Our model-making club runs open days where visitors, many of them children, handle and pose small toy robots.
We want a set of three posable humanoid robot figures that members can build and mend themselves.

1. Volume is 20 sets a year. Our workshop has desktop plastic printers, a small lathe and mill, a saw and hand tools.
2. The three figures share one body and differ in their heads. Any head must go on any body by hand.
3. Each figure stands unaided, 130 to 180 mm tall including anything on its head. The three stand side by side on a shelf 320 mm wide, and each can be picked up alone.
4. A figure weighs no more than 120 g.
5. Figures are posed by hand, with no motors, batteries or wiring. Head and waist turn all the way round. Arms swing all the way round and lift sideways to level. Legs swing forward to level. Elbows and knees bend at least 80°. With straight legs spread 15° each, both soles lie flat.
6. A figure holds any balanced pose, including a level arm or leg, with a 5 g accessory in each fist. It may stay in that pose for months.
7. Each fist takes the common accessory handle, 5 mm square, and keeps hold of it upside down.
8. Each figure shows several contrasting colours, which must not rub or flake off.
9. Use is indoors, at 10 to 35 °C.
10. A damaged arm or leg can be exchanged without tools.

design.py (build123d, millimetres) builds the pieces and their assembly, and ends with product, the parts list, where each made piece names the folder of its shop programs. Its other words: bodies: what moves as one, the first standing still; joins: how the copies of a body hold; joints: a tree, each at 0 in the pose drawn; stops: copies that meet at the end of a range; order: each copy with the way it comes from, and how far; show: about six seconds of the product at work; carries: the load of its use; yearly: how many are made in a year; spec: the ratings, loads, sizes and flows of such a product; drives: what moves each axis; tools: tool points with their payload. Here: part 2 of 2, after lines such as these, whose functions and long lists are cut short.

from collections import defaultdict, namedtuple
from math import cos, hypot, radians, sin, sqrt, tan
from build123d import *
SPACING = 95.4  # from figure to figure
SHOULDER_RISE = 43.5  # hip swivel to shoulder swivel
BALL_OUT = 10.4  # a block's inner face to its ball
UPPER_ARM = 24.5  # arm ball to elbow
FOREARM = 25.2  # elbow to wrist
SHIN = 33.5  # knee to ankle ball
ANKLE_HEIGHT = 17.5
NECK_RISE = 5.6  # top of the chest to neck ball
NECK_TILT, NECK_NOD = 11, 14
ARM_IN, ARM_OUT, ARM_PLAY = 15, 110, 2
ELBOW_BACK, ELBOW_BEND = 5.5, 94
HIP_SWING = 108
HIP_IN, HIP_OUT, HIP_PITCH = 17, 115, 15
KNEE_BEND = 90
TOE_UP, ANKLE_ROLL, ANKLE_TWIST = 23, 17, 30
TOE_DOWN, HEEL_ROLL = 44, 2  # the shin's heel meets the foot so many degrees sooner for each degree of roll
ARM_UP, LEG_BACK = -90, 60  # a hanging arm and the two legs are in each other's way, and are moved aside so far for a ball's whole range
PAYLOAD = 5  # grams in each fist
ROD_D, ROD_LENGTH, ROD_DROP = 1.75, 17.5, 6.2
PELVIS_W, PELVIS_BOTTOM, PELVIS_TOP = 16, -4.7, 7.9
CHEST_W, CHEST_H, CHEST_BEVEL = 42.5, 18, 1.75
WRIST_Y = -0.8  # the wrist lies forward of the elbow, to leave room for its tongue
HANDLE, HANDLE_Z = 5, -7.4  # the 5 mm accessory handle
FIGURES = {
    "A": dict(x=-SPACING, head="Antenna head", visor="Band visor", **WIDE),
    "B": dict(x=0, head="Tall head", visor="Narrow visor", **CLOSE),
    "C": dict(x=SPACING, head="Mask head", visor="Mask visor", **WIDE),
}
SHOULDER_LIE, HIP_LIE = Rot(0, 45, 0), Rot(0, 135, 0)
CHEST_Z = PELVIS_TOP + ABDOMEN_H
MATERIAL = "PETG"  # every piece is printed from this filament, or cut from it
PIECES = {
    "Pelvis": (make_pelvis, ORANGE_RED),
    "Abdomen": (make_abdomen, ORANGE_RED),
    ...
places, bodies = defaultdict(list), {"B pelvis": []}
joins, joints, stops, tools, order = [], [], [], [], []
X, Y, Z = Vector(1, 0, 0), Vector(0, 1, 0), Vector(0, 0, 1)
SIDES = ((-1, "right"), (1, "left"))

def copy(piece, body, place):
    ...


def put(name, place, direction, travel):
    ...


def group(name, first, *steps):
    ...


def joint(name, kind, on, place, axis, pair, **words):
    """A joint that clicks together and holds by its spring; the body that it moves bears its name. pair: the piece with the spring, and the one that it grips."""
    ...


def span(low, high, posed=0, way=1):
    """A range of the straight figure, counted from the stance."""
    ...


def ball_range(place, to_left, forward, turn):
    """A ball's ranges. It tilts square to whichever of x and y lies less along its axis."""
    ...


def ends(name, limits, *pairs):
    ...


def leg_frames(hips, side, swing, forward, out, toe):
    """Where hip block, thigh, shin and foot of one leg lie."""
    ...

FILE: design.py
def build_leg(figure, word, hips, pelvis, abdomen, block_name, side, swing, forward, out, toe):
    at_hip, at_thigh, at_shin, at_foot = leg_frames(hips, side, swing, forward, out, toe)
    name = f"{figure} {word}"
    swivel, hip, knee, ankle = (f"{name} {axis}" for axis in ("hip swivel", "hip", "knee", "ankle"))
    fork, thigh, shin = copy(block_name, swivel, at_hip * HIP_LIE.inverse()), copy("Thigh", hip, at_thigh), copy("Shin", knee, at_shin)
    foot, cap, rod = copy("Foot", ankle, at_foot), copy("Toe cap", ankle, at_foot), copy("Ankle rod", ankle, at_foot * Pos(0, 0, -ROD_DROP))
    clip = copy("Ankle fork", knee, at_shin * Pos(0, 0, -SHIN))
    joins.extend([[cap, foot, "glue"], [rod, foot, "glue"], [clip, shin, "glue"]])

    swing_range, knee_range = span(-HIP_SWING, HIP_SWING, -swing), span(0, KNEE_BEND, forward)
    hip_range = ball_range(at_thigh, span(-HIP_IN, HIP_OUT, out, side), span(-HIP_PITCH, HIP_PITCH, forward - swing), span(-180, 180))
    ankle_range = ball_range(at_foot, span(-ANKLE_ROLL, ANKLE_ROLL, -out, side), span(HEEL_ROLL * out - TOE_DOWN, TOE_UP), span(-ANKLE_TWIST, ANKLE_TWIST, -toe / 2, side))
    joint(swivel, "hinge", f"{figure} pelvis", Pos(at_hip.position), X, [pelvis, fork], range=swing_range, lifted=True)
    joint(hip, "ball", swivel, at_thigh, Z, [fork, thigh], range=hip_range, lifted=True, after={f"{name} shoulder": ARM_UP, f"{figure} {dict(SIDES)[-side]} hip swivel": LEG_BACK})
    joint(knee, "hinge", hip, at_shin, X, [shin, thigh], range=knee_range, lifted=True)
    joint(ankle, "ball", knee, at_foot, Z, [clip, foot], range=ankle_range, lifted=True)
    ends(swivel, swing_range, [fork, abdomen], [fork, abdomen])
    ends(knee, knee_range, [thigh, shin], [thigh, shin])

    foot_group = group(f"{name} foot", foot, put(cap, at_foot, -Y, 10), put(rod, at_foot, side * X, 24))
    leg = group(f"{name} leg", shin, put(clip, at_shin, Y, 20), put(thigh, at_shin, Y, 22), put(foot_group, at_shin, -Z, 12))
    return [put(fork, at_hip, X, 10), put(leg, at_hip, X, 20)]


def build_arm(name, hips, chest, waist, side, out, bend, twist):
    at_block = hips * Pos(side * CHEST_W / 2, 0, SHOULDER_RISE) * Rot(0, 0, 90 - 90 * side)
    at_arm = Pos((at_block * Pos(BALL_OUT, 0, 0)).position) * Rot(0, -side * out, 0) * Rot(0, 0, side * twist)
    at_forearm = at_arm * Pos(0, 0, -UPPER_ARM) * Rot(-bend, 0, 0)
    at_fist = at_forearm * Pos(0, WRIST_Y, -FOREARM)
    swivel, root, elbow, wrist = (f"{name} {word}" for word in ("shoulder", "arm", "elbow", "wrist"))
    fork, arm = copy("Shoulder block", swivel, at_block * SHOULDER_LIE.inverse()), copy("Upper arm", root, at_arm)
    forearm, fist = copy("Forearm", elbow, at_forearm), copy("Fist", wrist, at_fist)

    elbow_range = span(-ELBOW_BEND, ELBOW_BACK, -bend)
    root_range = ball_range(at_arm, span(-ARM_IN, ARM_OUT, out, side), span(-ARM_PLAY, ARM_PLAY), span(-180, 180))
    joint(swivel, "hinge", waist, Pos(at_block.position), X, [chest, fork])
    joint(root, "ball", swivel, at_arm, Z, [fork, arm], range=root_range, after={swivel: ARM_UP})
    joint(elbow, "hinge", root, at_forearm, X, [forearm, arm], range=elbow_range)
    joint(wrist, "hinge", elbow, at_fist, Z, [forearm, fist])
    ends(elbow, elbow_range, [arm, forearm], [arm, forearm])
    tools.append({"on": fist, "at": list((at_fist * Pos(0, 0, HANDLE_Z)).position), "payload_kg": PAYLOAD / 1000})

    limb = group(f"{name} whole arm", forearm, put(arm, at_forearm, Z, 14), put(fist, at_fist, -Z, 10))
    return [put(fork, at_block, X, 12), put(limb, at_block, X, 14)]


def build_figure(name, x, head, visor, hip, legs, arms):
    (*stride, toes), (*hang, twists) = legs, arms
    hips = Pos(x, 0, ANKLE_HEIGHT - leg_frames(Pos(), 1, *stride, 0)[3].position.Z)
    at_waist, at_chest = hips * Pos(0, 0, PELVIS_TOP), hips * Pos(0, 0, CHEST_Z)
    at_neck = at_chest * Pos(0, 0, CHEST_H + NECK_RISE)
    root, waist, neck = (f"{name} {word}" for word in ("pelvis", "waist", "neck"))
    pelvis = copy("Pelvis", root, hips)
    abdomen, plate = copy("Abdomen", waist, at_waist), copy("Abdomen plate", waist, at_waist)
    chest, stud = copy("Chest", waist, at_chest), copy("Neck stud", waist, at_neck)
    skull, shield = copy(head, neck, at_neck), copy(visor, neck, at_neck)
    joins.extend([[plate, abdomen, "glue"], [chest, abdomen, "glue"], [stud, chest, "glue"], [shield, skull, "glue"]])
    if x:  # nothing joins the figures: each outer one only stands on the table, and is set aside to be posed
        joints.append({"name": f"{name} aside", "type": "slide", "on": "B pelvis", "moves": root, "at": [x, 0, 0], "axis": [x / SPACING, 0, 0], "range": [0, SPACING], "loose": True})
    joint(waist, "hinge", root, at_waist, Z, [abdomen, pelvis])
    joint(neck, "ball", waist, at_neck, Z, [skull, stud], range=ball_range(at_neck, span(-NECK_TILT, NECK_TILT), span(-NECK_NOD, NECK_NOD), span(-180, 180)))

    arm_steps = [step for (side, word), twist in zip(SIDES, twists) for step in build_arm(f"{name} {word}", hips, chest, waist, side, *hang, twist)]
    trunk = group(f"{name} trunk", abdomen, put(plate, hips, -Y, 6), put(chest, hips, Z, 12), put(stud, hips, Z, 8), *arm_steps)
    head_group = group(f"{name} head", skull, put(shield, hips, -Y, 12))
    leg_steps = [step for (side, word), toe in zip(SIDES, toes) for step in build_leg(name, word, hips, pelvis, abdomen, hip, side, *stride, toe)]
    order.append(put(group(f"figure {name}", pelvis, *leg_steps, put(trunk, hips, Z, 16), put(head_group, hips, Z, 10)), hips, -Y, 60))


for figure, stance in FIGURES.items():
    build_figure(figure, **stance)

LEFT_IN, RIGHT_IN, DIP = 12, 4, 5
FOOTING = {"B right hip swivel": -DIP, "B right hip.lean": RIGHT_IN, "B right hip.turn": 0, "B right knee": DIP, "B right ankle.tilt": RIGHT_IN, "B right ankle.lean": 0}
GUARD = {
    "A right shoulder": -80, "A right elbow": -70, "A left shoulder": -80, "A left elbow": -70, "A neck.turn": 40,
    "B right shoulder": -75, "B right elbow": -75, "B left shoulder": -75, "B left elbow": -75, "B neck.lean": -8,
    "B left hip.tilt": LEFT_IN, "B left ankle.tilt": -LEFT_IN, **FOOTING,
    "C left shoulder": -80, "C left elbow": -70, "C right shoulder": 15, "C neck.turn": -40,
}
PUNCH = {
    "A waist": -20, "A right shoulder": -90, "A right elbow": 20.5, "A right wrist": 90,
    "B waist": 45, "B neck.turn": -20, "B neck.lean": 0, "B right shoulder": -90, "B right elbow": 20.5, "B right wrist": -90, "B right arm.lean": 20,
    "C waist": -20, "C left shoulder": -170, "C left elbow": 0, "C left wrist": 90, "C neck.turn": 0,
}
KICK = {
    "A waist": 10, "A neck.turn": 20, "A right arm.lean": -70, "A left arm.turn": -30,
    "B right hip swivel": -65, "B right hip.turn": -5, "B right knee": 55, "B right ankle.lean": -15,
    "C left arm.turn": 60, "C neck.tilt": 8,
}
EASY = dict.fromkeys({**GUARD, **PUNCH, **KICK}, 0)

if __name__ == "__main__":
    parts = {name: make() for name, (make, _) in PIECES.items()}

    def copies(name):
        return [place * parts[name] for place in places[name]]

    assembly = Compound(children=[
        *copies("Pelvis"),  # Pelvis
        *copies("Abdomen"),  # Abdomen
        *copies("Abdomen plate"),  # Abdomen plate
        *copies("Chest"),  # Chest
        *copies("Neck stud"),  # Neck stud
        *copies("Antenna head"),  # Antenna head
        *copies("Tall head"),  # Tall head
        *copies("Mask head"),  # Mask head
        *copies("Band visor"),  # Band visor
        *copies("Narrow visor"),  # Narrow visor
        *copies("Mask visor"),  # Mask visor
        *copies("Shoulder block"),  # Shoulder block
        *copies("Upper arm"),  # Upper arm
        *copies("Forearm"),  # Forearm
        *copies("Fist"),  # Fist
        *copies("Hip block"),  # Hip block
        *copies("Dark hip block"),  # Dark hip block
        *copies("Thigh"),  # Thigh
        *copies("Shin"),  # Shin
        *copies("Ankle fork"),  # Ankle fork
        *copies("Ankle rod"),  # Ankle rod
        *copies("Foot"),  # Foot
        *copies("Toe cap"),  # Toe cap
    ])

product = {
    "name": "Posable printed mecha figures, set of three",
    "yearly": 20,
    "pieces": {name: {"folder": make.__name__[5:], "material": MATERIAL, "finish": f"{colour} plastic"} for name, (make, colour) in PIECES.items()},
    "bodies": bodies,
    "joins": joins,
    "joints": joints,
    "stops": stops,
    "drives": [],  # it has none: a hand poses it
    "tools": tools,
    "carries": [{"on": [tool["on"]], "newtons": round(PAYLOAD * 0.00981, 3)} for tool in tools],
    "order": order,
    "show": [{"move": pose, "seconds": 1.3} for pose in (GUARD, PUNCH, KICK, FOOTING, EASY)],
    "spec": {"grams": 225},  # 75 g a figure, an estimate
}
